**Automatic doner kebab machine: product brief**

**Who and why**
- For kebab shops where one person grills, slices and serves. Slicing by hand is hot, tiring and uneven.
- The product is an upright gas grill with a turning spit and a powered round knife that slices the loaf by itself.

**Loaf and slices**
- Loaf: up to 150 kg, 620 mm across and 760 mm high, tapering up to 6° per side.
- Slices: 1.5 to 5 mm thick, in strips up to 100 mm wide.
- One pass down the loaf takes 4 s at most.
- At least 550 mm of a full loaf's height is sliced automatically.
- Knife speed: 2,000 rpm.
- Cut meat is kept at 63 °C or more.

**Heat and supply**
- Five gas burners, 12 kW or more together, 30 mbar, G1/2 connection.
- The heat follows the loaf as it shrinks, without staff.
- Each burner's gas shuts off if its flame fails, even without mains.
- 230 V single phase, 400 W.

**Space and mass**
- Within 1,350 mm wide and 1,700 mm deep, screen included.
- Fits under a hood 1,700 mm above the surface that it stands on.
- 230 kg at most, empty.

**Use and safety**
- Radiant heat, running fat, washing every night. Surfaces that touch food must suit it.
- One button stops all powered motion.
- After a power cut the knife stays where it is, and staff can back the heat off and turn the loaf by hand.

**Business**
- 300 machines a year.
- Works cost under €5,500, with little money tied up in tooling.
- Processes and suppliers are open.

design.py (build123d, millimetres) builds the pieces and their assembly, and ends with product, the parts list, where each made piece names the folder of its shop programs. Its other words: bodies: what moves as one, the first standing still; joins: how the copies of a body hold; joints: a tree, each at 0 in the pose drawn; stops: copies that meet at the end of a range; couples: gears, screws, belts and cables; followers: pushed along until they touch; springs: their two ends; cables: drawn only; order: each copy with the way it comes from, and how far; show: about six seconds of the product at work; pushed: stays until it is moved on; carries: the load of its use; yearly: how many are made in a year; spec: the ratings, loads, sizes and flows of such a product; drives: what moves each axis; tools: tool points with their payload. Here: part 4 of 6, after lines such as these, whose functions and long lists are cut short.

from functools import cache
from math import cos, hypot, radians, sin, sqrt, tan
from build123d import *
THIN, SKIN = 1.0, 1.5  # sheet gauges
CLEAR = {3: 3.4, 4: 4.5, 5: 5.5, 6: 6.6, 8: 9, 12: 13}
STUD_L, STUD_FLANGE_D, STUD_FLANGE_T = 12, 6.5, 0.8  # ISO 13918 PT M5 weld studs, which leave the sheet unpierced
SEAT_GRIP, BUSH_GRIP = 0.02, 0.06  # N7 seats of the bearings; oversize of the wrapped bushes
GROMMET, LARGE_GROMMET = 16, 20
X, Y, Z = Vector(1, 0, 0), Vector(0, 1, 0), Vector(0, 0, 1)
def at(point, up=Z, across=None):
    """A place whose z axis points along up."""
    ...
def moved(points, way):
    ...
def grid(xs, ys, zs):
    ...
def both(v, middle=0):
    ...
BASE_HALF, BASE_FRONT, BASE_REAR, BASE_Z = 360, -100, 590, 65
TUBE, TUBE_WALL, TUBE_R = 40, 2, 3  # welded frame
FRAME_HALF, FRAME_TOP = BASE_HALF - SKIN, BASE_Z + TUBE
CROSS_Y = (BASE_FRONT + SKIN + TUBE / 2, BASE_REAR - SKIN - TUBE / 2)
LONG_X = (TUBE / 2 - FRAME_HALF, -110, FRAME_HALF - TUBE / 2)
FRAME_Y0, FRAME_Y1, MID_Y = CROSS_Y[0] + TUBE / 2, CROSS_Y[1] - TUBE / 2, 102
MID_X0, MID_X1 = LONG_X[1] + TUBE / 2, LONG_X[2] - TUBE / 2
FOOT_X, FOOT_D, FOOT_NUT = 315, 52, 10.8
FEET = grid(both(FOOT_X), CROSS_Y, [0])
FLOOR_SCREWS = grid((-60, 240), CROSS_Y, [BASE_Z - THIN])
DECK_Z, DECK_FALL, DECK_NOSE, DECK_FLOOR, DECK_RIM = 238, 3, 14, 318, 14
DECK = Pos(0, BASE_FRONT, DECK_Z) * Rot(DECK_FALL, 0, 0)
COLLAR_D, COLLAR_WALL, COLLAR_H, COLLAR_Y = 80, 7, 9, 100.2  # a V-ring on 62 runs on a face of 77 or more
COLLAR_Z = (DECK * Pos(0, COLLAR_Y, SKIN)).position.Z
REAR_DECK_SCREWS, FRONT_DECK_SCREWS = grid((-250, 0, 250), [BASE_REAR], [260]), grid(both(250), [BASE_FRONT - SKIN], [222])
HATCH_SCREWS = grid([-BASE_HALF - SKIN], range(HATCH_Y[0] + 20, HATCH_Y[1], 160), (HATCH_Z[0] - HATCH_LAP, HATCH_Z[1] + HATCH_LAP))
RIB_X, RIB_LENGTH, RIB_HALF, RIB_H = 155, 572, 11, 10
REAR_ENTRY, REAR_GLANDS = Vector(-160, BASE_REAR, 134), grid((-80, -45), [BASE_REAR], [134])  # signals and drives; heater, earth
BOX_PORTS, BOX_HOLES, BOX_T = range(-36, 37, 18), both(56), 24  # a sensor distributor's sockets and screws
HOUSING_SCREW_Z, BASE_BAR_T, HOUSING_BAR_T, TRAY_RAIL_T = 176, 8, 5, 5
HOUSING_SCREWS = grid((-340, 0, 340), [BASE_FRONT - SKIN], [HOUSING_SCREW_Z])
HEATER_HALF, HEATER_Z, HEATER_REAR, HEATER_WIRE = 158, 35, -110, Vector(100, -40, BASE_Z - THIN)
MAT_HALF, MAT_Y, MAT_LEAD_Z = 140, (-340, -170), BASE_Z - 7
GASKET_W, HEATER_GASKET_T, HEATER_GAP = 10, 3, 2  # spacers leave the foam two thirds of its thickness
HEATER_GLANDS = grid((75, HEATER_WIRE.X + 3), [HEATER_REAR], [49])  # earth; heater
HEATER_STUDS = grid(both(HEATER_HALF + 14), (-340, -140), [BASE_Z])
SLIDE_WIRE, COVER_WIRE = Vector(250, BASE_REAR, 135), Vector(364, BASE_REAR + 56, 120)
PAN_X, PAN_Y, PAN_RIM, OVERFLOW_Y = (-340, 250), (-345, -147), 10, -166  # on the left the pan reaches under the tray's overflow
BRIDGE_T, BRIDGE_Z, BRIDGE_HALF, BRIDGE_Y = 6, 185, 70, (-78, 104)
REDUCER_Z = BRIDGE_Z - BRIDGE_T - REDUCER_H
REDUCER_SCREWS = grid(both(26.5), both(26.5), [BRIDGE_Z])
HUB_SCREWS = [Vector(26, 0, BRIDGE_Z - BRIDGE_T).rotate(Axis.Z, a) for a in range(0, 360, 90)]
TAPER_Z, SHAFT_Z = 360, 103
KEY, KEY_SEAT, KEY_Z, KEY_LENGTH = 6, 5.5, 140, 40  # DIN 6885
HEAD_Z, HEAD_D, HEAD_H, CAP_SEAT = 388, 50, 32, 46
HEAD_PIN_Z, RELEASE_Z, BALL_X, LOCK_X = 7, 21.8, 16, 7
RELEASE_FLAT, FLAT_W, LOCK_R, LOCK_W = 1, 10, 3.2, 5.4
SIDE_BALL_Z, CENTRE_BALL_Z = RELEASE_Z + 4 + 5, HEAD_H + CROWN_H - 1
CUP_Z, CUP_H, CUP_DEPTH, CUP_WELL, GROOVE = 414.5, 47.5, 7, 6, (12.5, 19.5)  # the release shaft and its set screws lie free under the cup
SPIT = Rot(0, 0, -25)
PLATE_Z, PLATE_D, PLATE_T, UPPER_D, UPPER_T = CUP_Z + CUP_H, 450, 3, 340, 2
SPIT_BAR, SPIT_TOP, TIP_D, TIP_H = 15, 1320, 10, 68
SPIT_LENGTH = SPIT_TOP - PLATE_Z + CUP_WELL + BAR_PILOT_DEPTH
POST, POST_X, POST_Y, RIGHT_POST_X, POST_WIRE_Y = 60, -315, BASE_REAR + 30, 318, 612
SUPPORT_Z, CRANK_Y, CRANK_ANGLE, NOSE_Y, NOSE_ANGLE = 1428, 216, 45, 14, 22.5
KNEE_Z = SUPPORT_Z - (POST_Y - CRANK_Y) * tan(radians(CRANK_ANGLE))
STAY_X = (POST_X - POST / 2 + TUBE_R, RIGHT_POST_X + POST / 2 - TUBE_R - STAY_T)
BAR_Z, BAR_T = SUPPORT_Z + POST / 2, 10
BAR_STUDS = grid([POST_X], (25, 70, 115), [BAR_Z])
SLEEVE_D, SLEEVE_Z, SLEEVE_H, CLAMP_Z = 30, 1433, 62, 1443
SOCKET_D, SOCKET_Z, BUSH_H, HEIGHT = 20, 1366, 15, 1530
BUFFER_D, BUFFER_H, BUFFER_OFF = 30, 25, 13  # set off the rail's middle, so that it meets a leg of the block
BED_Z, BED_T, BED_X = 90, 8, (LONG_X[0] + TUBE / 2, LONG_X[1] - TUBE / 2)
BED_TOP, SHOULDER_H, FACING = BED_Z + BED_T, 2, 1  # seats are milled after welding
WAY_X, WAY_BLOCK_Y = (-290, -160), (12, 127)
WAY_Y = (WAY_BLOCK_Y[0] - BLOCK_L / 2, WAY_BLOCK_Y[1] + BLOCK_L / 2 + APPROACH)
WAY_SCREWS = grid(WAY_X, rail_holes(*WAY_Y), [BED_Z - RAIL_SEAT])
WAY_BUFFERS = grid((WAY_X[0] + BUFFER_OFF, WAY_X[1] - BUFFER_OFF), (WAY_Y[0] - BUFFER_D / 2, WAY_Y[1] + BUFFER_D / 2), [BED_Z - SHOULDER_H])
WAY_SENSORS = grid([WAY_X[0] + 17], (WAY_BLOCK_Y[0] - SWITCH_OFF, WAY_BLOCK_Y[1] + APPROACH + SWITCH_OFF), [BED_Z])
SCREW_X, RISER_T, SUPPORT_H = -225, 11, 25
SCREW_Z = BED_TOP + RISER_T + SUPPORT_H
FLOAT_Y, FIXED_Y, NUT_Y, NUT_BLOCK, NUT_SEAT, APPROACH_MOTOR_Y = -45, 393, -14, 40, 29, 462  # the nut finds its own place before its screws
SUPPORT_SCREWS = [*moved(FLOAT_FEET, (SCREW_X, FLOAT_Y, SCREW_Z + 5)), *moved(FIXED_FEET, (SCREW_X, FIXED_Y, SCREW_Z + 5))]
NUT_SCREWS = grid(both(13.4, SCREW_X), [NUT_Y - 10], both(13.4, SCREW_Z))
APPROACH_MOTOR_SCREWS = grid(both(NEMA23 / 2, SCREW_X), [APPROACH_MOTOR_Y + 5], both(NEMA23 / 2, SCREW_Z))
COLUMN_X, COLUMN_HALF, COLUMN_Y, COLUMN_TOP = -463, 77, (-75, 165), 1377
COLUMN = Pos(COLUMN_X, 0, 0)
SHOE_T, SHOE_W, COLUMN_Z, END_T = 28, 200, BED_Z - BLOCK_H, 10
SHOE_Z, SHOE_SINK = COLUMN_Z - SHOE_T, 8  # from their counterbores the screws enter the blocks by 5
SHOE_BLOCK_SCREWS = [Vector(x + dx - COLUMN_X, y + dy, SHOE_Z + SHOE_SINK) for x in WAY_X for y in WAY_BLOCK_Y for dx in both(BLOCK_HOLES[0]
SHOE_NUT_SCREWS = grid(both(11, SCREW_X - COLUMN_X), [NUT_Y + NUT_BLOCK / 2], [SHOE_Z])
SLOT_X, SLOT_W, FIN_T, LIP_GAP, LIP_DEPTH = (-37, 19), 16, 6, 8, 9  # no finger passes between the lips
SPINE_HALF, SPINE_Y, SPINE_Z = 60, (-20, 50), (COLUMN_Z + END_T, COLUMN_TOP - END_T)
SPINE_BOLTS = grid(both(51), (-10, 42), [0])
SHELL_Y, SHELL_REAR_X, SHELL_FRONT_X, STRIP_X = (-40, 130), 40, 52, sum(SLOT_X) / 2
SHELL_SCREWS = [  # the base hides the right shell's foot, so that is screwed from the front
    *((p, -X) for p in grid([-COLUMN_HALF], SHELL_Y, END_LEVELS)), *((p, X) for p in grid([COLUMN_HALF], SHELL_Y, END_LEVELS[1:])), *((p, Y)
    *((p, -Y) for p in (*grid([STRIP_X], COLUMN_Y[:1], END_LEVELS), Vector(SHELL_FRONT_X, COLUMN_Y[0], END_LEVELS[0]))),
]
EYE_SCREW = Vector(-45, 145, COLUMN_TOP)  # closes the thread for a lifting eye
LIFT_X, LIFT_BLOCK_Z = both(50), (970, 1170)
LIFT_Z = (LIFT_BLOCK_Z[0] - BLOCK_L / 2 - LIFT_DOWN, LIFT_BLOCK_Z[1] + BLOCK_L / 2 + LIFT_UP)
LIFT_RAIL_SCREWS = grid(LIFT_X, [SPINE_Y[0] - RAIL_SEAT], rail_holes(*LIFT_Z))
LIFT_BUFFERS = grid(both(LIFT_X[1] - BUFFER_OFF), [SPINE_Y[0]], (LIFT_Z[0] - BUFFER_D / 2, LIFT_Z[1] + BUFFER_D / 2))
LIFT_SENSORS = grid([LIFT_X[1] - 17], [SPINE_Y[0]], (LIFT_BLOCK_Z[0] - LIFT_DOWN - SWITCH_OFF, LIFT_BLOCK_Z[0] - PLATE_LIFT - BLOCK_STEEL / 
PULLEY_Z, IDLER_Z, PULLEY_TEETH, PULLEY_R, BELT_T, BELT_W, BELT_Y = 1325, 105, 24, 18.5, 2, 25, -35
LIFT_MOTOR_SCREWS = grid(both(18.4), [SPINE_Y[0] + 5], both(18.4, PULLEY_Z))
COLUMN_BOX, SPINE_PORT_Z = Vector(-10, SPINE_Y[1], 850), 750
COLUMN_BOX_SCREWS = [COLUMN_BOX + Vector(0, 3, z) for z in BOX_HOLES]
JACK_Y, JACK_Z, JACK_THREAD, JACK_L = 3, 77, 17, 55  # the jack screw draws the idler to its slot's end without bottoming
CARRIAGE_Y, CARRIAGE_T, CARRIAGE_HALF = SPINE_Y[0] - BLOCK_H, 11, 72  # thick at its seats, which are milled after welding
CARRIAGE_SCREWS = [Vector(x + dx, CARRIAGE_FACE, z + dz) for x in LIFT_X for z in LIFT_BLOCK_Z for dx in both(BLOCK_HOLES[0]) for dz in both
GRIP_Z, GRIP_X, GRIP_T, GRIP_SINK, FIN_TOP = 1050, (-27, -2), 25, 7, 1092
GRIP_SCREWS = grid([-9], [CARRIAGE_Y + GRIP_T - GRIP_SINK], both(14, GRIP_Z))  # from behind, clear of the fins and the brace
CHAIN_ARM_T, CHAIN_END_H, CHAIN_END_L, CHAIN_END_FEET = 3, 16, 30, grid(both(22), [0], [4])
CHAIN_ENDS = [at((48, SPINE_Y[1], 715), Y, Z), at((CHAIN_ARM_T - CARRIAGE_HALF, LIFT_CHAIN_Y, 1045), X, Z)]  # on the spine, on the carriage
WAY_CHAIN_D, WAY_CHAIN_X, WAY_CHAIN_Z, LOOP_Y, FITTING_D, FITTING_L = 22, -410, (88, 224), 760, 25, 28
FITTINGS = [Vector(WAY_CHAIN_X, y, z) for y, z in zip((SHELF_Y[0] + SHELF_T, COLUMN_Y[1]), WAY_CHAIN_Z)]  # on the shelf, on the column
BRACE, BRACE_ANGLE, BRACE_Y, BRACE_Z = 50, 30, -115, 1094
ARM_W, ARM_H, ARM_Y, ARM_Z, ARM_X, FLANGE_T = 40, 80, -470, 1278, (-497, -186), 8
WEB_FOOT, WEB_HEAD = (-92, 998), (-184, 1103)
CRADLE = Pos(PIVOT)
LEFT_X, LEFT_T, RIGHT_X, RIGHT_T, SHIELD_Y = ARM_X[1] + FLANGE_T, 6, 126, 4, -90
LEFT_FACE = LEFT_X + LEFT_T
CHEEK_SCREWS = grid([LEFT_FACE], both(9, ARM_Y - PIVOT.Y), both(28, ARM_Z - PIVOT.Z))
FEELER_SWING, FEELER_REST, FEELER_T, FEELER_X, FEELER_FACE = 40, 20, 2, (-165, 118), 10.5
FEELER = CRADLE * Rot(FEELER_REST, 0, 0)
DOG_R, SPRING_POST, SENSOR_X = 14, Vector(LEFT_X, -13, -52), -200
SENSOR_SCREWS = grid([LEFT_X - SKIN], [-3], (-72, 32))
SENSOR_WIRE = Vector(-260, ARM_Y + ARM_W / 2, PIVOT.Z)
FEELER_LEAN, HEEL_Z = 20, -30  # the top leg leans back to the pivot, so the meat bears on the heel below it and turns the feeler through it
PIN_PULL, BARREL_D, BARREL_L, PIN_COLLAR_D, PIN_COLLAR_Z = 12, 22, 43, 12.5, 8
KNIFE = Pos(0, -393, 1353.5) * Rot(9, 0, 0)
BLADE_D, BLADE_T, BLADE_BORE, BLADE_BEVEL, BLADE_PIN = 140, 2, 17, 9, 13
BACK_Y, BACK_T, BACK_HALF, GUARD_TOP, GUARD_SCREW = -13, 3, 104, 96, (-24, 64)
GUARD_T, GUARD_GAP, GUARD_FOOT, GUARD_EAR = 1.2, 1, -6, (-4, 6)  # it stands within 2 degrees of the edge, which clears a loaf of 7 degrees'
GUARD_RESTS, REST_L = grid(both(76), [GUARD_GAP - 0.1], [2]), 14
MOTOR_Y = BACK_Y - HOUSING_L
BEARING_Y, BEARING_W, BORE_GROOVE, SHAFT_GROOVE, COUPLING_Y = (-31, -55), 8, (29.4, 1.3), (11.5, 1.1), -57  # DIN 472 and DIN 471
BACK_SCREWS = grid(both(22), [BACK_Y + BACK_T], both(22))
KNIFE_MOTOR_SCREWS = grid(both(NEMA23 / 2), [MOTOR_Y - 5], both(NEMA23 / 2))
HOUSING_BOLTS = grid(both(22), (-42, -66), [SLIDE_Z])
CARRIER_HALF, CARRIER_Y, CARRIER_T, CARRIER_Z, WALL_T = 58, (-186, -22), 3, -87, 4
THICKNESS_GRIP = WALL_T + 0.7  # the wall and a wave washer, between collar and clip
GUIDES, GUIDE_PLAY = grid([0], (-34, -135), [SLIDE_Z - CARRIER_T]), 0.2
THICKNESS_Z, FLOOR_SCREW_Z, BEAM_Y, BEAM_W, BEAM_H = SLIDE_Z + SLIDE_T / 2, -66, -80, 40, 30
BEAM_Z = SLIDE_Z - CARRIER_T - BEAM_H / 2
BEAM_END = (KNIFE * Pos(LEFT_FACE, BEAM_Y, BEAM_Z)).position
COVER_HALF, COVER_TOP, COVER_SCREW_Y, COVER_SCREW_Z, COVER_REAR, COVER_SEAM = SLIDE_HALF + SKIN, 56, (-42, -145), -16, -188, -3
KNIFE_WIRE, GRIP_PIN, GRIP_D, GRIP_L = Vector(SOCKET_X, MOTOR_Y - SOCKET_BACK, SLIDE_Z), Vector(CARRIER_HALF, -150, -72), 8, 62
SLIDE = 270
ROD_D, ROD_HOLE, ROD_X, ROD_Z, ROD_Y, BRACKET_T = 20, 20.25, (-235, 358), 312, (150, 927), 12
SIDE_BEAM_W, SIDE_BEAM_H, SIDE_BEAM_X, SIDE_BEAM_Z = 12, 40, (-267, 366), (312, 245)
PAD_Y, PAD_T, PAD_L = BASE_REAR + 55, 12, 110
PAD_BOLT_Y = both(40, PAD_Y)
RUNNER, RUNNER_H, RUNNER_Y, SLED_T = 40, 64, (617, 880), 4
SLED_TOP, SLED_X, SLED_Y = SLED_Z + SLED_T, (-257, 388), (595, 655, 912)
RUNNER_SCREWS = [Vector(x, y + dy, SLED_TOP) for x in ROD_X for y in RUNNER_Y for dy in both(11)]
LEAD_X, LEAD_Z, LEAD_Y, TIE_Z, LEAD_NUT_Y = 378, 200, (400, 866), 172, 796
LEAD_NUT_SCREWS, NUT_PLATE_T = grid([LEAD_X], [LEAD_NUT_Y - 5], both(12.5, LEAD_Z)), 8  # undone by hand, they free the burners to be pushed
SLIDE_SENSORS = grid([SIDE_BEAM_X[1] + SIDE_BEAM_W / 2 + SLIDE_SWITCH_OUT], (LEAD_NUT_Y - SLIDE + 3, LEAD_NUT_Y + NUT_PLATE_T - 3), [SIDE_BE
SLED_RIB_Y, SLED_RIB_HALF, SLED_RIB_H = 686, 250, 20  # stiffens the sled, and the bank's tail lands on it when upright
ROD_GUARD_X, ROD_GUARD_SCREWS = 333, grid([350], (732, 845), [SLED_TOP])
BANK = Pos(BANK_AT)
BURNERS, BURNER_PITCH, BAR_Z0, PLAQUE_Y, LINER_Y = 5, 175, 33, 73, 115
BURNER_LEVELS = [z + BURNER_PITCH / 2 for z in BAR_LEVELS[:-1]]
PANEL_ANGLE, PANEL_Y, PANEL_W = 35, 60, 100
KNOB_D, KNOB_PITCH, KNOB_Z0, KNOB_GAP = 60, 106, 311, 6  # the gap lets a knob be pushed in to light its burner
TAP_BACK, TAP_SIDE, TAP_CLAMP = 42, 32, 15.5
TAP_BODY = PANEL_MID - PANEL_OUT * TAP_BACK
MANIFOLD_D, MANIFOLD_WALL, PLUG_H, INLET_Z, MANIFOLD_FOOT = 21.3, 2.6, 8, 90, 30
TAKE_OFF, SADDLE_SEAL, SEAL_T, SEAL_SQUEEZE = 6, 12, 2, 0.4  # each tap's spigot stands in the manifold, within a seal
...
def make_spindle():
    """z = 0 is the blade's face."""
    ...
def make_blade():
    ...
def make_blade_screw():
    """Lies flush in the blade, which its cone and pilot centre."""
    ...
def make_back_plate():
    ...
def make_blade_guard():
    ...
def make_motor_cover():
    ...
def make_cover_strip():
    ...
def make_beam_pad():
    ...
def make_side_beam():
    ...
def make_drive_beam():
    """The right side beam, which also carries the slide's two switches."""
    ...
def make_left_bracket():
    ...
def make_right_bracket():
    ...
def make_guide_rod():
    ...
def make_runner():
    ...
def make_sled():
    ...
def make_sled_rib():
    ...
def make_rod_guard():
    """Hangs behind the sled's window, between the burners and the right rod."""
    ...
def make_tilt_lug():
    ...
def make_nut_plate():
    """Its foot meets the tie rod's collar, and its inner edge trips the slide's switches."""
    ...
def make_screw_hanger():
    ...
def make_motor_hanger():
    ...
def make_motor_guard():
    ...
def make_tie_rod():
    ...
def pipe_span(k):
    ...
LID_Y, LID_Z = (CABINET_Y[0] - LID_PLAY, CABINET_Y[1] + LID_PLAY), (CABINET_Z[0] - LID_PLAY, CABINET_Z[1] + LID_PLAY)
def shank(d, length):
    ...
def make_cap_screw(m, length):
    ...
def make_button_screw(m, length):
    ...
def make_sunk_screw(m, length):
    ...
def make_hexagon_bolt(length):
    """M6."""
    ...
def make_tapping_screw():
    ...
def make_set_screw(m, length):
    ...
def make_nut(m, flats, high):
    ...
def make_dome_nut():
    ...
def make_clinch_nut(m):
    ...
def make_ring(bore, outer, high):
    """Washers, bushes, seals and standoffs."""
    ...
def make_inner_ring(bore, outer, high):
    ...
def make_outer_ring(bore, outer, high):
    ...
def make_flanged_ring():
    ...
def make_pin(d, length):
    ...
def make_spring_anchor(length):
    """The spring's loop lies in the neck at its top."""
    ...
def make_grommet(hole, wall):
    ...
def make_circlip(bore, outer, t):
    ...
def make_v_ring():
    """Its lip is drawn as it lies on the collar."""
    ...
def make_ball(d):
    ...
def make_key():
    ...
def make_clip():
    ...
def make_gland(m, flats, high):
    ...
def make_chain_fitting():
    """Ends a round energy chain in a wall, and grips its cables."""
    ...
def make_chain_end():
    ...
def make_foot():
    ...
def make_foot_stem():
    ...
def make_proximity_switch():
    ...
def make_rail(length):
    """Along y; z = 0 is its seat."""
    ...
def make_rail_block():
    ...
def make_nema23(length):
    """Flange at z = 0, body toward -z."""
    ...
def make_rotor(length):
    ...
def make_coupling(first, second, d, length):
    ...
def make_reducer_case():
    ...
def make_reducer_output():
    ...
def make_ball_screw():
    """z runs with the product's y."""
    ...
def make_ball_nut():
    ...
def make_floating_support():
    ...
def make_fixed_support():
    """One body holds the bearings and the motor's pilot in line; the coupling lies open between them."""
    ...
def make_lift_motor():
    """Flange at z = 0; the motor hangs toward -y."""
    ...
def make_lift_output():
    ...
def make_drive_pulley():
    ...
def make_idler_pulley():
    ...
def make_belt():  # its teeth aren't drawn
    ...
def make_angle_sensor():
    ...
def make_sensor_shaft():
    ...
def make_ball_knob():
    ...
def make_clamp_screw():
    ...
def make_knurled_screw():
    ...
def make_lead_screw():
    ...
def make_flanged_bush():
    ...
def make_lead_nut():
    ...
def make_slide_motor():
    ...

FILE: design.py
@cache
def make_plaque():
    with BuildPart() as p:
        prism("y", PLAQUE_Y, PLAQUE_Y + 8, box_corners(-87, 87, -84, 84, 4))
        for z in range(-60, 61, 10):
            prism("x", -87, 87, [(PLAQUE_Y, z - 1.5), (PLAQUE_Y + 0.8, z), (PLAQUE_Y, z + 1.5)], Mode.SUBTRACT)
    return p.part


@cache
def make_thermocouple():
    with BuildPart() as p:
        turned([(0, 22), (1, 22), (2.6, 14), (2.6, 0), (4.5, 0), (4.5, -10), (1.5, -16), (0, -16)])
    return p.part


TAP_OUTLET, SADDLE_BACK, GAS_WAY = X.rotate(Axis.Y, PANEL_ANGLE), TAP_BACK + 19, 4
SEAL_SEAT = Vector(-TAP_SIDE, 0, SEAL_SQUEEZE - SEAL_T - TAP_BACK - MANIFOLD_D / 2)
TAP_SCREWS = [Vector(side * TAP_CLAMP - TAP_SIDE, side * 6, -SADDLE_BACK) for side in (-1, 1)]


@cache
def make_gas_tap():
    """z points out through the knob panel and y up; the saddle lies behind the manifold."""
    with BuildPart() as p:
        reach, gallery = PIPE_Y[0] - TAP_BODY.Y, 4 - SADDLE_BACK
        turned([(0, -76), (6, -76), (6, -62), (11, -62), (11, -20), (9, -20), (9, -4), (0, -4)])
        block(-TAP_SIDE - 21, -6, -11, 11, -SADDLE_BACK, -TAP_BACK - 0.5)
        boss(15, [Z * -TAP_BACK], TAP_OUTLET, reach + 10)
        drill(MANIFOLD_D, [(-TAP_SIDE, -12, -TAP_BACK)], Y, 24)
        drill(SADDLE_SEAL + 1, [SEAL_SEAT], Z, MANIFOLD_D / 2)
        boss(TAKE_OFF - 0.2, [SEAL_SEAT], Z, SEAL_T + MANIFOLD_WALL - SEAL_SQUEEZE)
        drill(CLEAR[4], TAP_SCREWS, Z, SADDLE_BACK - TAP_BACK)
        drill(PIPE_D, [Z * -TAP_BACK + TAP_OUTLET * reach], TAP_OUTLET, 10)
        drill(8.06, [Z * -4], -Z, 10)
        drill(12.1, [Z * -14], -Z, 36)
        drill(GAS_WAY, grid((-TAP_SIDE, 0), [0], [gallery - 2.5]), Z, 10)
        drill(GAS_WAY - 0.5, [(-TAP_SIDE, 0, gallery)], X, TAP_SIDE)
        drill(GAS_WAY, [Z * -TAP_BACK], TAP_OUTLET, reach)
    return p.part


@cache
def make_saddle_seal():
    """Drawn free; the manifold squeezes it."""
    with BuildPart() as p:
        boss(SADDLE_SEAL, [SEAL_SEAT], Z, MANIFOLD_D / 2)
        drill(TAKE_OFF - 0.2, [SEAL_SEAT], Z, MANIFOLD_D)
        drill(MANIFOLD_D, [(-TAP_SIDE, -12, SEAL_SQUEEZE - TAP_BACK)], Y, 24)
    return p.part


@cache
def make_tap_spindle():
    """A hollow plug; its side port faces the outlet at full flame."""
    with BuildPart() as p:
        turned([(0, KNOB_GAP + 16), (4, KNOB_GAP + 16), (4, -14.05), (6, -14.05), (6, -49.95), (0, -49.95)])
        block(2.5, 4, -4, 4, KNOB_GAP, KNOB_GAP + 16, Mode.SUBTRACT)
        drill(GAS_WAY + 1, [Z * -50], Z, 11)
        drill(GAS_WAY, [Z * -TAP_BACK], TAP_OUTLET, 9)
    return p.part


@cache
def make_tap_strap():
    with BuildPart() as p:
        block(*both(20, -TAP_SIDE), -11, 11, 0.5 - TAP_BACK, 14 - TAP_BACK)
        drill(MANIFOLD_D, [(-TAP_SIDE, -12, -TAP_BACK)], Y, 24)
        drill(4, TAP_SCREWS, Z, SADDLE_BACK)
    return p.part


@cache
def make_gas_knob():
    with BuildPart() as p:
        turned([(0, 0), (KNOB_D / 2, 0), (KNOB_D / 2, 5), (KNOB_D / 2 - 5, 8), (22, 8), (20, 14), (0, 14)])
        prism("x", -6, 6, [(-23, 8), (23, 8), (20, 25, 4), (-20, 25, 4)])
        drill(8, O, Z, 16)
        block(2.5, 4.1, -4, 4, 0, 16)
    return p.part


def make_handle():
    with BuildPart() as p:
        half = HANDLE_PITCH / 2
        prism("x", -10, 10, [(-half - 10, 0), (10 - half, 0), (16 - half, 28, 8), (half - 16, 28, 8), (half - 10, 0), (half + 10, 0), (half + 4, 42, 20), (-half - 4, 42, 20)])
        fillet(p.faces().filter_by(Axis.X).edges().filter_by(lambda e: e.center().Z > 1), 3)
        drill(6, grid([0], both(half), [0]), Z, 14)
    return p.part


def make_heater_mat():
    """Its lead leaves a moulded boss at the rear edge."""
    with BuildPart() as p:
        prism("z", -3, 0, box_corners(*both(MAT_HALF), *MAT_Y, 8))
        prism("z", MAT_LEAD_Z - BASE_Z - 5, 0, box_corners(*both(12, HEATER_GLANDS[1].X), MAT_Y[1] - 30, MAT_Y[1], 3))
    return p.part


def make_heater_gasket():
    """Drawn free, as it is stuck round the rim's opening; the housing squeezes it."""
    with BuildPart() as p:
        left, right, front, rear = HEATER_OPENING
        for off, mode in ((1 + GASKET_W, Mode.ADD), (1, Mode.SUBTRACT)):
            prism("z", 0, HEATER_GASKET_T, box_corners(left - off, right + off, front - off, rear + off), mode)
    return p.part


def make_lid_gasket():
    """Drawn free, as it is stuck in the lid's corner; the cabinet's rim squeezes it."""
    with BuildPart() as p:
        for start, off, mode in ((SKIN, SKIN, Mode.ADD), (0, 2 * SKIN, Mode.ADD), (0, SKIN + GASKET_W, Mode.SUBTRACT)):
            prism("x", start, LID_GASKET_T, box_corners(LID_Y[0] + off, LID_Y[1] - off, LID_Z[0] + off, LID_Z[1] - off), mode)
    return p.part


@cache
def make_gear(width, height, depth):
    """A supply, driver or relay for the gear plate: it stands toward -x on two lugs, with a row of terminals"""
    with BuildPart() as p:
        block(-depth + 10, 0, *both(width / 2), *both(height / 2))
        block(-depth, 10 - depth, *both(6), *both(height / 2 - 10))
        block(-2, 0, *both(10), *both(height / 2 + 13))
        drill(CLEAR[4], grid([0], [0], both(height / 2 + 7)), -X, 2)
        drill(3.5, grid([-depth], [0], range(18 - height // 2, height // 2 - 12, 10)), X, 4)
    return p.part


FAN_THREADS = grid([0], both(41.25), both(41.25))


def make_fan():
    with BuildPart() as p:
        prism("x", 0, 25, box_corners(-46, 46, -46, 46, 5))
        drill(88, O, X, 25)
        boss(36, [X * 2], X, 23)
        block(22, 25, -45, 45, -3, 3)
        block(22, 25, -3, 3, -45, 45)
        drill(4, FAN_THREADS, X, 25)
    return p.part


@cache
def make_filter_grille():
    """Its slats overlap and fall outward, so that spray runs off."""
    with BuildPart() as p:
        deep, fall, gap = 12, 10, 6.5
        prism("x", -4, 0, box_corners(-57.5, 57.5, -60, 60, 5))
        block(-deep, 0, -36, 36, -46, 46)
        for z in range(-32, 33, 8):
            prism("y", -33, 33, [(0, z), (0, z + gap), (-deep, z + gap - fall), (-deep, z - fall)], Mode.SUBTRACT)
        drill(CLEAR[4], FAN_THREADS, -X, 4)
    return p.part


def make_touch_panel():
    with BuildPart() as p:
        w, h = DISPLAY
        prism("y", -5, 0, box_corners(*both(w / 2), *both(h / 2), 3))
        prism("y", 0, 34, box_corners(*both(w / 2 - 5.2), *both(CLIP_Z), 2))
        block(-39, 39, -5, -4, -62, 50, Mode.SUBTRACT)
        for z in both(CLIP_Z - 1.5):
            block(-8, 8, 18, 24, z - 1.5, z + 1.5, Mode.SUBTRACT)
    return p.part


@cache
def make_panel_clip():
    """Hooks into the panel's case, and its nose presses on the inside of the box."""
    with BuildPart() as p:
        prism("x", -8, 8, [(SKIN, 1), (SKIN, 6), (24, 8), (24, -3), (18, -3), (18, 0), (6, 0)])
    return p.part


def make_touch_glass():
    with BuildPart() as p:
        block(-39, 39, -4.8, -4, -62, 50)
    return p.part


def make_stop_body():
    with BuildPart() as p:
        prism("z", 0, 2, box_corners(-22, 22, -22, 29, 3))
        boss(22, [Z * -38], Z, 46)
    return p.part


def make_stop_button():
    with BuildPart() as p:
        turned([(0, 8), (12, 8), (12, 14), (22, 16), (22, 27, 6), (0, 29)])
    return p.part


@cache
def make_weld_stud():
    with BuildPart() as p:
        turned([(0, 0), (STUD_FLANGE_D / 2, 0), (STUD_FLANGE_D / 2, STUD_FLANGE_T), (2.5, STUD_FLANGE_T), (2.5, STUD_L - 0.6), (1.9, STUD_L), (0, STUD_L)])
    return p.part


@cache
def make_stud():
    with BuildPart() as p:
        turned([(0, 0), *shank(8, 22)])
    return p.part


def make_grip_cap():
    with BuildPart() as p:
        r = GRIP_D / 2
        turned([(r - 0.05, GRIP_L - 50), (r + 0.6, GRIP_L - 50), (r + 0.6, GRIP_L + 2, 1.5), (0, GRIP_L + 2), (0, GRIP_L), (r - 0.05, GRIP_L)])
    return p.part


@cache
def make_distributor():
    """A potted box with keyed M8 sockets: one for its trunk cable, four for switches."""
    with BuildPart() as p:
        block(*both(BOX_HOLES[1] + 7), -12, 12, 0, 3)
        prism("z", 3, BOX_T - 7, box_corners(*both(BOX_HOLES[1] - 8), -12, 12, 3))
        boss(10, grid(BOX_PORTS, [0], [BOX_T - 7]), Z, 7)
        drill(4.6, grid(BOX_HOLES, [0], [0]), Z, 3)
    return p.part


def make_switch_body():
    with BuildPart() as p:
        w, h = SWITCH_W / 2 - 0.1, SWITCH_H / 2 - 0.1
        prism("z", 0, 2, box_corners(*both(w + 2), *both(h + 2), 2))
        half = [(h, 0), (h, -SKIN), (h + 0.6, -SKIN), (h, -6), (h, -20)]
        prism("x", -w, w, [*half, *((-y, z) for y, z in half[::-1])])
    return p.part


def make_switch_rocker():
    with BuildPart() as p:
        prism("x", -9, 9, [(-13, 2), (13, 2), (13, 7), (0, 4), (-13, 3)])
    return p.part


def make_valve_plug():
    """Fits the coil of the gas valve at the wall."""
    with BuildPart() as p:
        prism("z", 0, 34, box_corners(*both(14), *both(14), 2))
        drill(3, grid(both(4), [0], [34]), -Z, 12)
    return p.part


def make_mains_plug():
    with BuildPart() as p:
        turned([(0, 0), (7, 0), (9, 22), (18.5, 34), (18.5, 56), (0, 56)])
        boss(4.8, grid(both(9.5), [0], [56]), Z, 19)
    return p.part


# ---------------------------------------------------------------- places
def seats(points, up, part, frame=Location()):
    return [frame * at(p, up) * part for p in points]


HUNG = Rot(0, 180, 0)
UPRIGHT = Rot(90, 0, 0)
CRANK_WAY = Vector(0, -cos(radians(CRANK_ANGLE)), sin(radians(CRANK_ANGLE)))
BRACE_WAY = Vector(0, -cos(radians(BRACE_ANGLE)), sin(radians(BRACE_ANGLE)))
NOSE_WAY = Vector(0, -cos(radians(NOSE_ANGLE)), -sin(radians(NOSE_ANGLE)))
THUMB_SCREWS = [(p, X * side) for side in (-1, 1) for p in (*grid([side * COVER_HALF], COVER_SCREW_Y, [COVER_SCREW_Z]), Vector(side * (BACK_HALF + GUARD_T), *GUARD_SCREW))]
THUMB_SCREWS += [(Vector(0, CARRIER_Y[0] - WALL_T, FLOOR_SCREW_Z), -Y)]

THUMB_GRIPS = [SKIN + 2, SKIN + 2, GUARD_T + BACK_T] * 2 + [WALL_T + 2]
GLANDS = [(p, Y) for p in REAR_GLANDS] + [(p, X) for p in WALL_GLANDS] + [(CORD, -Z), (VALVE_CORD, -Z)]
ENTRIES = [(REAR_ENTRY, Y, X), (WALL_ENTRY, X, Y), (FLOOR_ENTRY, -Z, Y)]
DECK_SCREWS = [(p, Y) for p in REAR_DECK_SCREWS] + [(p, -Y) for p in FRONT_DECK_SCREWS]
GROMMETS = [(SLIDE_WIRE, Y), (COVER_WIRE, Y)]
TUBE_GROMMETS = [(Vector(RIGHT_POST_X + side * POST / 2, POST_WIRE_Y, COVER_WIRE.Z), X * side) for side in (-1, 1)] + [(SENSOR_WIRE, Y)]
BUFFERS = [(p, -Z) for p in WAY_BUFFERS] + [(p + X * COLUMN_X, -Y) for p in LIFT_BUFFERS]
BRACKET_Y = (ROD_Y[0], ROD_Y[1] - BRACKET_T)
WING_PIVOTS = grid(both(WING_AT.X), [WING_AT.Y], [0])
TILT_PIN_X = LUG_X + LUG_T + 16.3
LEAD = Pos(LEAD_X, 0, LEAD_Z)
DRIVE_HEAD = Pos(0, 0, HEAD_Z)
FEELER_HUB = FEELER * at(X * FEELER_X[0], X, -Y)
PLUG_AT = Vector(CORD.X + 90, CORD.Y, 18.5)
VALVE_PLUG_AT = Vector(VALVE_CORD.X + 90, VALVE_CORD.Y, 14)
SLED_RIB_AT = Vector(-SLED_RIB_HALF, SLED_RIB_Y, SLED_TOP + SLED_RIB_H / 2)


def pipe_place(k):
    way = pipe_span(k).normalized()
    return BANK * at((0, PIPE_Y[0], BURNER_LEVELS[k]), way.cross(Y), way)


def gear(name):
    y, z, *size = GEAR[name]
    return Pos(GEAR_X, y, z) * make_gear(*size)


if __name__ == "__main__":
    assembly = Compound(children=[
        *[at((-FRAME_HALF, y, BASE_Z + TUBE / 2), X, Z) * make_cross_tube() for y in CROSS_Y],  # Cross tube
        *[at((x, FRAME_Y0, BASE_Z + TUBE / 2), Y, Z) * make_long_tube() for x in LONG_X],  # Long tube
        at((MID_X0, MID_Y, BASE_Z + TUBE / 2), X, Z) * make_middle_tube(),  # Middle tube-1
        Location() * make_bed_plate(),  # Bed plate-1
        Pos(SCREW_X, FLOAT_Y, BED_TOP) * make_riser(),  # Riser-1
        Pos(SCREW_X, FIXED_Y, BED_TOP) * make_motor_riser(),  # Motor riser-1
        Location() * make_spit_bridge(),  # Spit bridge-1
        Location() * make_right_side(),  # Right side-1
        Location() * make_left_side(),  # Left side-1
        Location() * make_hatch(),  # Hatch-1
        *seats(HATCH_SCREWS, -X, make_tapping_screw()),  # Hatch screw
        Location() * make_base_front(),  # Base front-1
        Location() * make_base_bar(),  # Base bar-1
        Location() * make_base_rear(),  # Base rear-1
        *[Pos(X * x) * make_post_stay() for x in STAY_X],  # Post stay
        Location() * make_base_floor(),  # Base floor-1
        *seats(FLOOR_SCREWS, -Z, make_tapping_screw()),  # Floor screw
        *seats(moved(FEET, Z * (BASE_Z - FOOT_NUT)), Z, make_nut(12, 18, FOOT_NUT)),  # Weld nut
        *seats(moved(FEET, Z * (BASE_Z - 2 * FOOT_NUT)), Z, make_nut(12, 18, FOOT_NUT)),  # Foot nut
        *seats(FEET, Z, make_foot()),  # Foot pad
        *seats(FEET, Z, make_foot_stem()),  # Foot stem
        DECK * make_deck(),  # Deck-1
        *[DECK * Pos(x, 4, SKIN) * make_deck_rib() for x in both(RIB_X)],  # Deck rib
        DECK * Pos(DECK_FLOOR - 15, RIB_LENGTH + 18, SKIN) * Rot(0, 0, 90) * make_cross_rib(),  # Cross rib-1
        at(Z * COLLAR_Z, Z, Y) * make_deck_collar(),  # Deck collar-1
        Pos(Z * (COLLAR_Z + COLLAR_H)) * make_v_ring(),  # V-ring-1
        Location() * make_splash_wall(),  # Splash wall-1
        Location() * make_deck_apron(),  # Deck apron-1
        *[at(p, up) * make_tapping_screw() for p, up in DECK_SCREWS],  # Deck screw
        Location() * make_front_housing(),  # Front housing-1
        *[Pos(X * x) * make_housing_side() for x in (-BASE_HALF, FRAME_HALF)],  # Housing side
        Location() * make_housing_bar(),  # Housing bar-1
        Location() * make_heater_box(),  # Heater box-1
        *[Pos(X * x) * make_heater_box_end() for x in (-HEATER_HALF, HEATER_HALF - SKIN)],  # Heater box end
        Location() * make_heater_rim(),  # Heater rim-1
        Pos(Z * (BASE_Z - HEATER_GAP)) * make_heater_gasket(),  # Heater gasket-1
        *seats(HEATER_GLANDS, Y, make_gland(12, 15, 22)),  # Heater gland
        *seats(moved(HEATER_GLANDS, -Y * SKIN), -Y, make_nut(12, 17, 5)),  # Heater gland nut
        *seats(HEATER_STUDS, -Z, make_weld_stud()),  # Heater box stud
        *seats(HEATER_STUDS, -Z, make_ring(STUD_FLANGE_D + 0.5, 12, HEATER_GAP)),  # Heater box spacer
        *seats(moved(HEATER_STUDS, -Z * (HEATER_GAP + SKIN)), -Z, make_nut(5, 8, 4.7)),  # Heater box nut
        Pos(0, 0, BASE_Z) * make_heater_mat(),  # Heater mat-1
        Location() * make_right_tray_rail(),  # Right tray rail-1
        Location() * make_left_tray_rail(),  # Left tray rail-1
        *seats(moved(HOUSING_SCREWS, -Y * HOUSING_BAR_T), -Y, make_button_screw(6, 16)),  # Housing screw
        Location() * make_water_pan(),  # Water pan-1
        *[Pos(X * x) * make_pan_end() for x in (PAN_X[0], PAN_X[1] - THIN)],  # Pan end
        Location() * make_tray(),  # Tray-1
        Location() * make_right_tray_side(),  # Right tray side-1
        Location() * make_left_tray_side(),  # Left tray side-1
        at((POST_X, POST_Y, BASE_Z), Z, Y) * make_support_post(),  # Support post-1
        at((POST_X, POST_Y, KNEE_Z), CRANK_WAY, CRANK_WAY.cross(X)) * make_support_crank(),  # Support crank-1
        at((POST_X, CRANK_Y, SUPPORT_Z), -Y, Z) * make_support_nose(),  # Support nose-1
        at((POST_X, NOSE_Y, SUPPORT_Z), NOSE_WAY, NOSE_WAY.cross(X)) * make_nose_cap(),  # Nose cap-1
        Pos(RIGHT_POST_X, POST_Y, BASE_Z) * make_right_post(),  # Right post-1
        Pos(RIGHT_POST_X, POST_Y, SIDE_BEAM_Z[1] + SIDE_BEAM_H / 2) * make_post_cap(),  # Post cap-1
        Location() * make_cable_cover(),  # Cable cover-1
        *seats(moved(BAR_STUDS, Z * 20), Z, make_stud()),  # Bar stud
        Pos(0, 0, BAR_Z) * make_top_bar(),  # Top bar-1
        *seats(moved(BAR_STUDS, Z * BAR_T), Z, make_dome_nut()),  # Dome nut
        Pos(0, 0, SLEEVE_Z) * make_socket_sleeve(),  # Socket sleeve-1
        Pos(0, 0, SOCKET_Z) * make_top_socket(),  # Top socket-1
        Pos(0, 0, SOCKET_Z) * make_ring(TIP_D, TIP_D + 2 + BUSH_GRIP, BUSH_H),  # Socket bush-1
        at((SOCKET_D / 2 - 0.04, 0, CLAMP_Z), X, Z) * make_clamp_screw(),  # Clamp screw-1
        Pos(0, 0, BRIDGE_Z) * make_spit_housing(),  # Spit housing-1
        *seats(HUB_SCREWS, -Z, make_sunk_screw(5, 16)),  # Spit housing screw
        Pos(0, 0, BRIDGE_Z) * make_outer_ring(20, 42, 12),  # Lower bearing outer-1
        Pos(0, 0, BRIDGE_Z) * make_inner_ring(20, 42, 12),  # Lower bearing inner-1
        Pos(0, 0, TAPER_Z) * make_outer_ring(25, 47, 15),  # Taper bearing cup-1
        Pos(0, 0, TAPER_Z) * make_inner_ring(25, 47, 15),  # Taper bearing cone-1
        Pos(0, 0, TAPER_Z + 17) * make_ring(32, 47, 7),  # Spit seal-1
        Pos(0, 0, SHAFT_Z) * make_spit_shaft(),  # Spit shaft-1
        Pos(0, 0, BRIDGE_Z - 1.25) * make_circlip(19, 24.2, 1.2),  # Spit circlip-1
        Pos(KEY_SEAT, 0, KEY_Z) * make_key(),  # Spit key-1
        Pos(0, 0, REDUCER_Z) * make_reducer_case(),  # Spit gearmotor-1
        Pos(0, 0, REDUCER_Z) * make_reducer_output(),  # Spit gearmotor output-1
        *seats(REDUCER_SCREWS, Z, make_cap_screw(6, 16)),  # Reducer screw
        DRIVE_HEAD * make_coupling_body(),  # Coupling body-1
        DRIVE_HEAD * at((0, -22.5, HEAD_PIN_Z), Y) * make_pin(6, 45),  # Coupling pin-1
        DRIVE_HEAD * at(Z * RELEASE_Z, X, Y) * make_release_shaft(),  # Release shaft-1
        *seats(grid(both(LOCK_X), [-16 - LOCK_R], [RELEASE_Z]), -Y, make_set_screw(5, 16), DRIVE_HEAD),  # Release set screw
        *seats(grid(both(BALL_X), [0], [SIDE_BALL_Z]), Z, make_ball(10), DRIVE_HEAD),  # Drive ball
        DRIVE_HEAD * Pos(Z * CENTRE_BALL_Z) * make_ball(8),  # Centre ball-1
        DRIVE_HEAD * Pos(Z * HEAD_H) * make_coupling_cap(),  # Coupling cap-1
        Pos(0, 0, CUP_Z) * make_spit_cup(),  # Spit cup-1
        Pos(0, 0, PLATE_Z) * make_spit_flange(),  # Spit flange-1
        Pos(0, 0, SPIT_TOP - SPIT_LENGTH) * SPIT * make_spit_bar(),  # Spit bar-1
        Pos(0, 0, SPIT_TOP) * make_spit_tip(),  # Spit tip-1
        Pos(0, 0, PLATE_Z) * SPIT * Rot(0, 0, 180) * make_meat_plate(),  # Meat plate-1
        Pos(0, 0, PLATE_Z + PLATE_T) * SPIT * make_upper_plate(),  # Upper plate-1
        *[Pos(x, WAY_Y[0], BED_Z) * HUNG * make_rail(WAY_Y[1] - WAY_Y[0]) for x in WAY_X],  # Approach rail
        *seats(WAY_SCREWS, -Z, make_cap_screw(5, 16)),  # Approach rail screw
        *[Pos(p) * HUNG * make_rail_block() for p in grid(WAY_X, WAY_BLOCK_Y, [BED_Z])],  # Approach block
        *seats(WAY_BUFFERS, -Z, make_ring(12, BUFFER_D, BUFFER_H - 1)),  # Approach buffer
        *seats(WAY_SENSORS, -Z, make_proximity_switch()),  # Approach limit switch
        Pos(SCREW_X, FLOAT_Y, SCREW_Z) * make_floating_support(),  # Floating support-1
        Pos(SCREW_X, FIXED_Y, SCREW_Z) * make_fixed_support(),  # Fixed support-1
        *seats(SUPPORT_SCREWS, Z, make_cap_screw(6, 40)),  # Support screw
        at((SCREW_X, 0, SCREW_Z), Y) * make_ball_screw(),  # Ball screw-1
        at((SCREW_X, NUT_Y, SCREW_Z), Y, X) * make_ball_nut(),  # Ball nut-1
        Pos(SCREW_X, NUT_Y, SCREW_Z) * make_nut_bracket(),  # Nut bracket-1
        *seats(NUT_SCREWS, -Y, make_cap_screw(5, 20)),  # Ball nut screw
        at((SCREW_X, FIXED_Y + 30, SCREW_Z), Y, X) * make_coupling(10, 8, 25, 30),  # Approach coupling-1
        at((SCREW_X, APPROACH_MOTOR_Y, SCREW_Z), -Y, X) * make_nema23(96),  # Approach motor-1
        at((SCREW_X, APPROACH_MOTOR_Y, SCREW_Z), -Y, X) * make_rotor(96),  # Approach rotor-1
        *seats(APPROACH_MOTOR_SCREWS, Y, make_cap_screw(5, 12)),  # Approach motor screw
        COLUMN * make_column_shoe(),  # Column shoe-1
        *seats(SHOE_BLOCK_SCREWS, -Z, make_cap_screw(5, 25), COLUMN),  # Shoe screw
        *seats(SHOE_NUT_SCREWS, -Z, make_cap_screw(8, 45), COLUMN),  # Nut bracket screw
        COLUMN * Pos(Z * COLUMN_Z) * make_column_floor(),  # Column floor-1
        COLUMN * make_spine(),  # Spine-1
        *seats(moved(SPINE_BOLTS, Z * SHOE_Z), -Z, make_cap_screw(8, 55), COLUMN),  # Spine screw
        COLUMN * Pos(Z * SPINE_Z[1]) * make_column_cap(),  # Column cap-1
        *seats(moved(SPINE_BOLTS, Z * COLUMN_TOP), Z, make_sunk_screw(8, 25), COLUMN),  # Cap screw
        COLUMN * Pos(EYE_SCREW) * make_button_screw(8, 12),  # Eye screw-1
        *[COLUMN * Pos(x, SPINE_Y[0], LIFT_Z[0]) * UPRIGHT * make_rail(LIFT_Z[1] - LIFT_Z[0]) for x in LIFT_X],  # Lift rail
        *seats(LIFT_RAIL_SCREWS, -Y, make_cap_screw(5, 20), COLUMN),  # Lift rail screw
        *[COLUMN * Pos(p) * UPRIGHT * make_rail_block() for p in grid(LIFT_X, [SPINE_Y[0]], LIFT_BLOCK_Z)],  # Lift block
        *seats(LIFT_BUFFERS, -Y, make_ring(12, BUFFER_D, BUFFER_H - 1), COLUMN),  # Lift buffer
        *[at(p, up) * make_ring(8.2, 12, BUFFER_H) for p, up in BUFFERS],  # Buffer sleeve
        *[at(p + up * BUFFER_H, up) * make_button_screw(8, 35) for p, up in BUFFERS],  # Buffer screw
        *seats(LIFT_SENSORS, -Y, make_proximity_switch(), COLUMN),  # Lift limit switch
        COLUMN * at((0, SPINE_Y[0] + 10, PULLEY_Z), -Y, X) * make_lift_motor(),  # Lift gearmotor-1
        COLUMN * at((0, SPINE_Y[0] + 10, PULLEY_Z), -Y, X) * make_lift_output(),  # Lift gearmotor output-1
        *seats(LIFT_MOTOR_SCREWS, -Y, make_cap_screw(5, 12), COLUMN),  # Lift motor screw
        COLUMN * at((0, BELT_Y, PULLEY_Z), -Y, X) * make_drive_pulley(),  # Drive pulley-1
        COLUMN * at((-15, BELT_Y, PULLEY_Z), -X) * make_set_screw(4, 8),  # Pulley set screw-1
        COLUMN * at((0, BELT_Y, IDLER_Z), -Y, X) * make_idler_pulley(),  # Idler pulley-1
        COLUMN * at((0, SPINE_Y[0], IDLER_Z), -Y) * make_ring(12, 21, 30),  # Idler sleeve-1
        COLUMN * at((0, SPINE_Y[0], IDLER_Z), -Y, X) * make_idler_axle(),  # Idler axle-1
        COLUMN * make_tensioner(),  # Tensioner-1
        COLUMN * at((0, JACK_Y, SHOE_Z), -Z) * make_hexagon_bolt(JACK_L),  # Jack screw-1
        COLUMN * Pos(0, BELT_Y, (PULLEY_Z + IDLER_Z) / 2) * make_belt(),  # Lift belt-1
        COLUMN * at(COLUMN_BOX, Y, Z) * make_distributor(),  # Column distributor-1
        *seats(COLUMN_BOX_SCREWS, Y, make_button_screw(4, 8), COLUMN),  # Column distributor screw
        COLUMN * at((COLUMN_BOX.X, SPINE_Y[1], SPINE_PORT_Z), Y) * make_grommet(LARGE_GROMMET, 4),  # Spine grommet-1
        *[COLUMN * end * make_chain_end() for end in CHAIN_ENDS],  # Chain end
        *[COLUMN * end * Pos(p) * make_button_screw(4, 8) for end in CHAIN_ENDS for p in CHAIN_END_FEET],  # Chain end screw
        Location() * make_chain_shelf(),  # Chain shelf-1
        *seats(FITTINGS, Y, make_chain_fitting()),  # Chain fitting
        *seats(moved(FITTINGS, -Y * SKIN), -Y, make_nut(FITTING_D, 32, 6)),  # Chain fitting nut
        COLUMN * make_left_shell(),  # Left shell-1
        COLUMN * make_right_shell(),  # Right shell-1
        COLUMN * make_slot_strip(),  # Slot strip-1
        *[COLUMN * Pos(x - side * SLOT_W / 2, COLUMN_Y[0], sum(SPINE_Z) / 2) * Rot(0, 90 - 90 * side, 0) * make_slot_lip() for x in SLOT_X for side in (1, -1)],  # Slot lip
        COLUMN * make_filter_hood(),  # Filter hood-1
        *[COLUMN * at(p, up) * make_button_screw(4, 8) for p, up in SHELL_SCREWS],  # Shell screw
        COLUMN * make_lift_carriage(),  # Lift carriage-1
        *seats(CARRIAGE_SCREWS, -Y, make_button_screw(5, 16), COLUMN),  # Carriage screw
        COLUMN * Pos(0, CARRIAGE_Y, GRIP_Z) * make_belt_clamp(),  # Belt clamp-1
        *seats(GRIP_SCREWS, Y, make_cap_screw(5, 25), COLUMN),  # Belt clamp screw
        *[COLUMN * Pos(X * x) * make_fin() for x in SLOT_X],  # Fin
        COLUMN * make_chain_arm(),  # Chain arm-1
        COLUMN * Pos(X * SLOT_X[0]) * make_conduit(),  # Conduit-1
        COLUMN * at((STRIP_X, *WEB_FOOT), WEB_WAY.cross(X), WEB_WAY) * make_fin_web(),  # Fin web-1
        COLUMN * at((STRIP_X, BRACE_Y, BRACE_Z), BRACE_WAY, BRACE_WAY.cross(X)) * make_brace(),  # Brace-1
        at((ARM_X[0], ARM_Y, ARM_Z), X, Z) * make_arm(),  # Arm-1
        Pos(ARM_X[0] - 10, ARM_Y, ARM_Z) * make_arm_end(),  # Arm end-1
        Pos(ARM_X[1], ARM_Y, ARM_Z) * make_arm_flange(),  # Arm flange-1
        at(BEAM_END, -X) * make_ring(16, 20, LEFT_T + FLANGE_T),  # Arm bush-1
        CRADLE * make_left_cheek(),  # Left cheek-1
        CRADLE * make_right_cheek(),  # Right cheek-1
        *seats(CHEEK_SCREWS, X, make_cap_screw(6, 16), CRADLE),  # Cheek screw
        KNIFE * at((LEFT_FACE, BEAM_Y, BEAM_Z), X, Z) * make_cradle_beam(),  # Cradle beam-1
        CRADLE * make_splash_shield(),  # Splash shield-1
        KNIFE * make_carrier(),  # Carrier-1
        KNIFE * make_carrier_wall(),  # Carrier wall-1
        KNIFE * make_carrier_floor(),  # Carrier floor-1
        KNIFE * at(GRIP_PIN, X) * make_grip_pin(),  # Grip pin-1
        KNIFE * at(GRIP_PIN, X) * make_grip_cap(),  # Grip cap-1
        FEELER * Rot(FEELER_LEAN, 0, 0) * make_feeler(),  # Feeler-1
        FEELER_HUB * make_feeler_hub(),  # Feeler hub-1
        FEELER_HUB * at((DOG_R, 0, 5), -Z) * make_spring_anchor(25),  # Feeler dog-1
        FEELER_HUB * at((-6, 0, -23), -X) * make_set_screw(3, 3),  # Hub set screw-1
        CRADLE * at(X * (LEFT_FACE - 4), X) * make_flanged_ring(),  # Feeler bearing outer-1
        CRADLE * at(X * (LEFT_FACE - 4), X) * make_inner_ring(10, 19, 5),  # Feeler bearing inner-1
        CRADLE * at(SPRING_POST + X * 5, -X) * make_spring_anchor(12),  # Spring post-1
        CRADLE * at(FEELER_SPRING_ENDS[0], FEELER_SPRING_ENDS[1] - FEELER_SPRING_ENDS[0]) * Pos(Z * 2) * make_feeler_spring(),  # Feeler spring-1
        CRADLE * make_sensor_bracket(),  # Sensor bracket-1
        *seats(SENSOR_SCREWS, -X, make_button_screw(4, 8), CRADLE),  # Sensor bracket screw
        CRADLE * at(X * SENSOR_X, X) * make_angle_sensor(),  # Angle sensor-1
        CRADLE * at(X * SENSOR_X, X) * make_sensor_shaft(),  # Angle sensor shaft-1
        CRADLE * at(X * (SENSOR_X + SKIN), X) * make_nut(10, 14, 2.5),  # Sensor nut-1
        CRADLE * at(X * RIGHT_X, X) * make_pin_barrel(),  # Pin barrel-1
        CRADLE * at(X * RIGHT_X, X) * make_spring_pin(),  # Spring pin-1
        CRADLE * at(X * (RIGHT_X + PIN_COLLAR_Z), X) * make_pin_spring(),  # Pin spring-1
        CRADLE * at(X * (RIGHT_X + BARREL_L), X) * make_ball_knob(),  # Ball knob-1
        KNIFE * make_slide_plate(),  # Slide plate-1
        *seats(GUIDES, Z, make_guide_bush(), KNIFE),  # Guide bush
        *seats(moved(GUIDES, -Z * (2 + GUIDE_PLAY)), -Z, make_button_screw(5, 16), KNIFE),  # Guide screw
        KNIFE * at((0, CARRIER_Y[0] - THICKNESS_GRIP, THICKNESS_Z), -Y) * make_thickness_screw(),  # Thickness screw-1
        KNIFE * at((0, CARRIER_Y[0] - WALL_T - 0.1, THICKNESS_Z), -Y) * make_ring(6.4, 12, 0.5),  # Thickness washer-1
        KNIFE * at((0, CARRIER_Y[0] + 0.02, THICKNESS_Z), Y, -Z) * make_clip(),  # Thickness clip-1
        KNIFE * make_cover_bracket(),  # Cover bracket-1
        KNIFE * make_spindle_housing(),  # Spindle housing-1
        *seats(HOUSING_BOLTS, -Z, make_sunk_screw(5, 25), KNIFE),  # Spindle housing screw
        *seats([Y * y for y in BEARING_Y], Y, make_outer_ring(12, 28, BEARING_W), KNIFE),  # Spindle bearing outer
        *seats([Y * y for y in BEARING_Y], Y, make_inner_ring(12, 28, BEARING_W), KNIFE),  # Spindle bearing inner
        KNIFE * at(Y * (BEARING_Y[1] + BEARING_W), Y) * make_bearing_spacer(),  # Bearing spacer-1
        KNIFE * at(Y * (BEARING_Y[1] + BEARING_W), Y) * make_spindle_spacer(),  # Spindle spacer-1
        KNIFE * at(Y * (BEARING_Y[0] + BEARING_W + 0.05), Y) * make_circlip(23.6, BORE_GROOVE[0], 1.2),  # Bore circlip-1
        KNIFE * at(Y * (BEARING_Y[1] - 0.05), -Y) * make_circlip(SHAFT_GROOVE[0], 15, 1),  # Spindle circlip-1
        KNIFE * at(Y * (BACK_Y - 7.5), Y) * make_ring(15, 28, 7),  # Spindle seal-1

        KNIFE * at(O[0], Y, X) * make_spindle(),  # Spindle-1
        KNIFE * at(O[0], Y, X) * make_blade(),  # Blade-1
        KNIFE * at((BLADE_PIN, -8.1, 0), Y) * make_pin(3, 8),  # Blade pin-1
        KNIFE * at(O[0], Y, X) * make_blade_screw(),  # Blade screw-1
        KNIFE * at(Y * (COUPLING_Y - 30), Y, X) * make_coupling(8, 12, 25, 30),  # Knife coupling-1
        KNIFE * at(Y * MOTOR_Y, Y, X) * make_nema23(76),  # Knife motor-1
        KNIFE * at(Y * MOTOR_Y, Y, X) * make_rotor(76),  # Knife rotor-1
        *seats(KNIFE_MOTOR_SCREWS, -Y, make_cap_screw(4, 12), KNIFE),  # Knife motor screw
        KNIFE * make_back_plate(),  # Back plate-1
        *seats(BACK_SCREWS, Y, make_button_screw(4, 12), KNIFE),  # Back plate screw
        *seats(GUARD_RESTS, -Y, make_pin(5, REST_L), KNIFE),  # Guard rest
        KNIFE * make_blade_guard(),  # Blade guard-1
        KNIFE * make_motor_cover(),  # Motor cover-1
        KNIFE * make_cover_strip(),  # Cover strip-1
        *[KNIFE * at(p, up) * make_thumb_screw() for p, up in THUMB_SCREWS],  # Thumb screw
        *[KNIFE * at(p - up * grip, -up) * make_clinch_nut(5) for (p, up), grip in zip(THUMB_SCREWS, THUMB_GRIPS)],  # Cover nut
        *[Pos(x - SIDE_BEAM_W, PAD_Y, z) * make_beam_pad() for x, z in zip(SIDE_BEAM_X, SIDE_BEAM_Z)],  # Beam pad
        Pos(SIDE_BEAM_X[0], ROD_Y[0] + BRACKET_T, SIDE_BEAM_Z[0]) * make_side_beam(),  # Side beam-1
        Pos(SIDE_BEAM_X[1], ROD_Y[0] + BRACKET_T, SIDE_BEAM_Z[1]) * make_drive_beam(),  # Drive beam-1
        *seats(SLIDE_SENSORS, X, make_proximity_switch()),  # Slide limit switch
        *seats([(x + SIDE_BEAM_W / 2, y, z) for x, z in zip(SIDE_BEAM_X, SIDE_BEAM_Z) for y in PAD_BOLT_Y], X, make_button_screw(8, 20)),  # Beam screw
        *[Pos(ROD_X[0], y, ROD_Z) * make_left_bracket() for y in BRACKET_Y],  # Left bracket
        *[Pos(ROD_X[1], y, ROD_Z) * make_right_bracket() for y in BRACKET_Y],  # Right bracket
        *seats(grid(ROD_X, [ROD_Y[0]], [ROD_Z]), Y, make_guide_rod()),  # Guide rod
        *seats(grid(ROD_X, [y + BRACKET_T / 2 for y in BRACKET_Y], [ROD_Z + 20]), Z, make_set_screw(5, 10)),  # Rod set screw
        at((ROD_X[1], RUNNER_Y[1] + RUNNER / 2, ROD_Z), Y) * make_ring(ROD_D, 32, 15),  # Stop collar-1
        at((LEAD_X, LEAD_NUT_Y - SLIDE, TIE_Z), -Y) * make_ring(8, 18, 9),  # Tie rod collar-1
        *[Pos(p) * make_runner() for p in grid(ROD_X, RUNNER_Y, [ROD_Z])],  # Runner
        *seats(grid(ROD_X, [y + RUNNER / 2 for y in RUNNER_Y], [ROD_Z]), -Y, make_ring(ROD_D + 0.08, 23 + BUSH_GRIP, 30)),  # Runner bush
        Location() * make_sled(),  # Sled-1
        *seats(RUNNER_SCREWS, Z, make_button_screw(6, 16)),  # Runner screw
        at(SLED_RIB_AT, X, Z) * make_sled_rib(),  # Sled rib-1
        Location() * make_rod_guard(),  # Rod guard-1
        *seats(ROD_GUARD_SCREWS, Z, make_button_screw(6, 12)),  # Rod guard screw
        *seats(moved(ROD_GUARD_SCREWS, -Z * (SLED_T + SKIN)), -Z, make_clinch_nut(6)),  # Rod guard nut
        *[BANK * Pos(x, TILT_Y, TILT_Z) * make_tilt_lug() for x in (-LUG_X - LUG_T, LUG_X)],  # Tilt lug
        LEAD * Pos(Y * LEAD_NUT_Y) * make_nut_plate(),  # Nut plate-1
        LEAD * at(Y * LEAD_NUT_Y, Y, X) * make_lead_nut(),  # Lead nut-1
        *seats(LEAD_NUT_SCREWS, -Y, make_knurled_screw()),  # Lead nut screw
        LEAD * at(O[0], Y) * make_lead_screw(),  # Lead screw-1
        LEAD * Pos(Y * LEAD_Y[0]) * make_screw_hanger(),  # Screw hanger-1
        *[LEAD * at(Y * y, up) * make_flanged_bush() for y, up in ((LEAD_Y[0], -Y), (LEAD_Y[0] + 8, Y))],  # Lead screw bush
        LEAD * at(Y * (LEAD_Y[0] - 1.05), -Y) * make_ring(7.96, 18, 9),  # Thrust collar-1
        LEAD * Pos(Y * LEAD_Y[1]) * make_motor_hanger(),  # Motor hanger-1
        Location() * make_motor_guard(),  # Motor guard-1
        at((LEAD_X, LEAD_Y[0], TIE_Z), Y) * make_tie_rod(),  # Tie rod-1
        LEAD * at(Y * (LEAD_Y[1] - 26), Y) * make_coupling(8, 8, 20, 25),  # Slide coupling-1
        LEAD * Pos(Y * (LEAD_Y[1] + 4)) * make_slide_motor(),  # Slide gearmotor-1
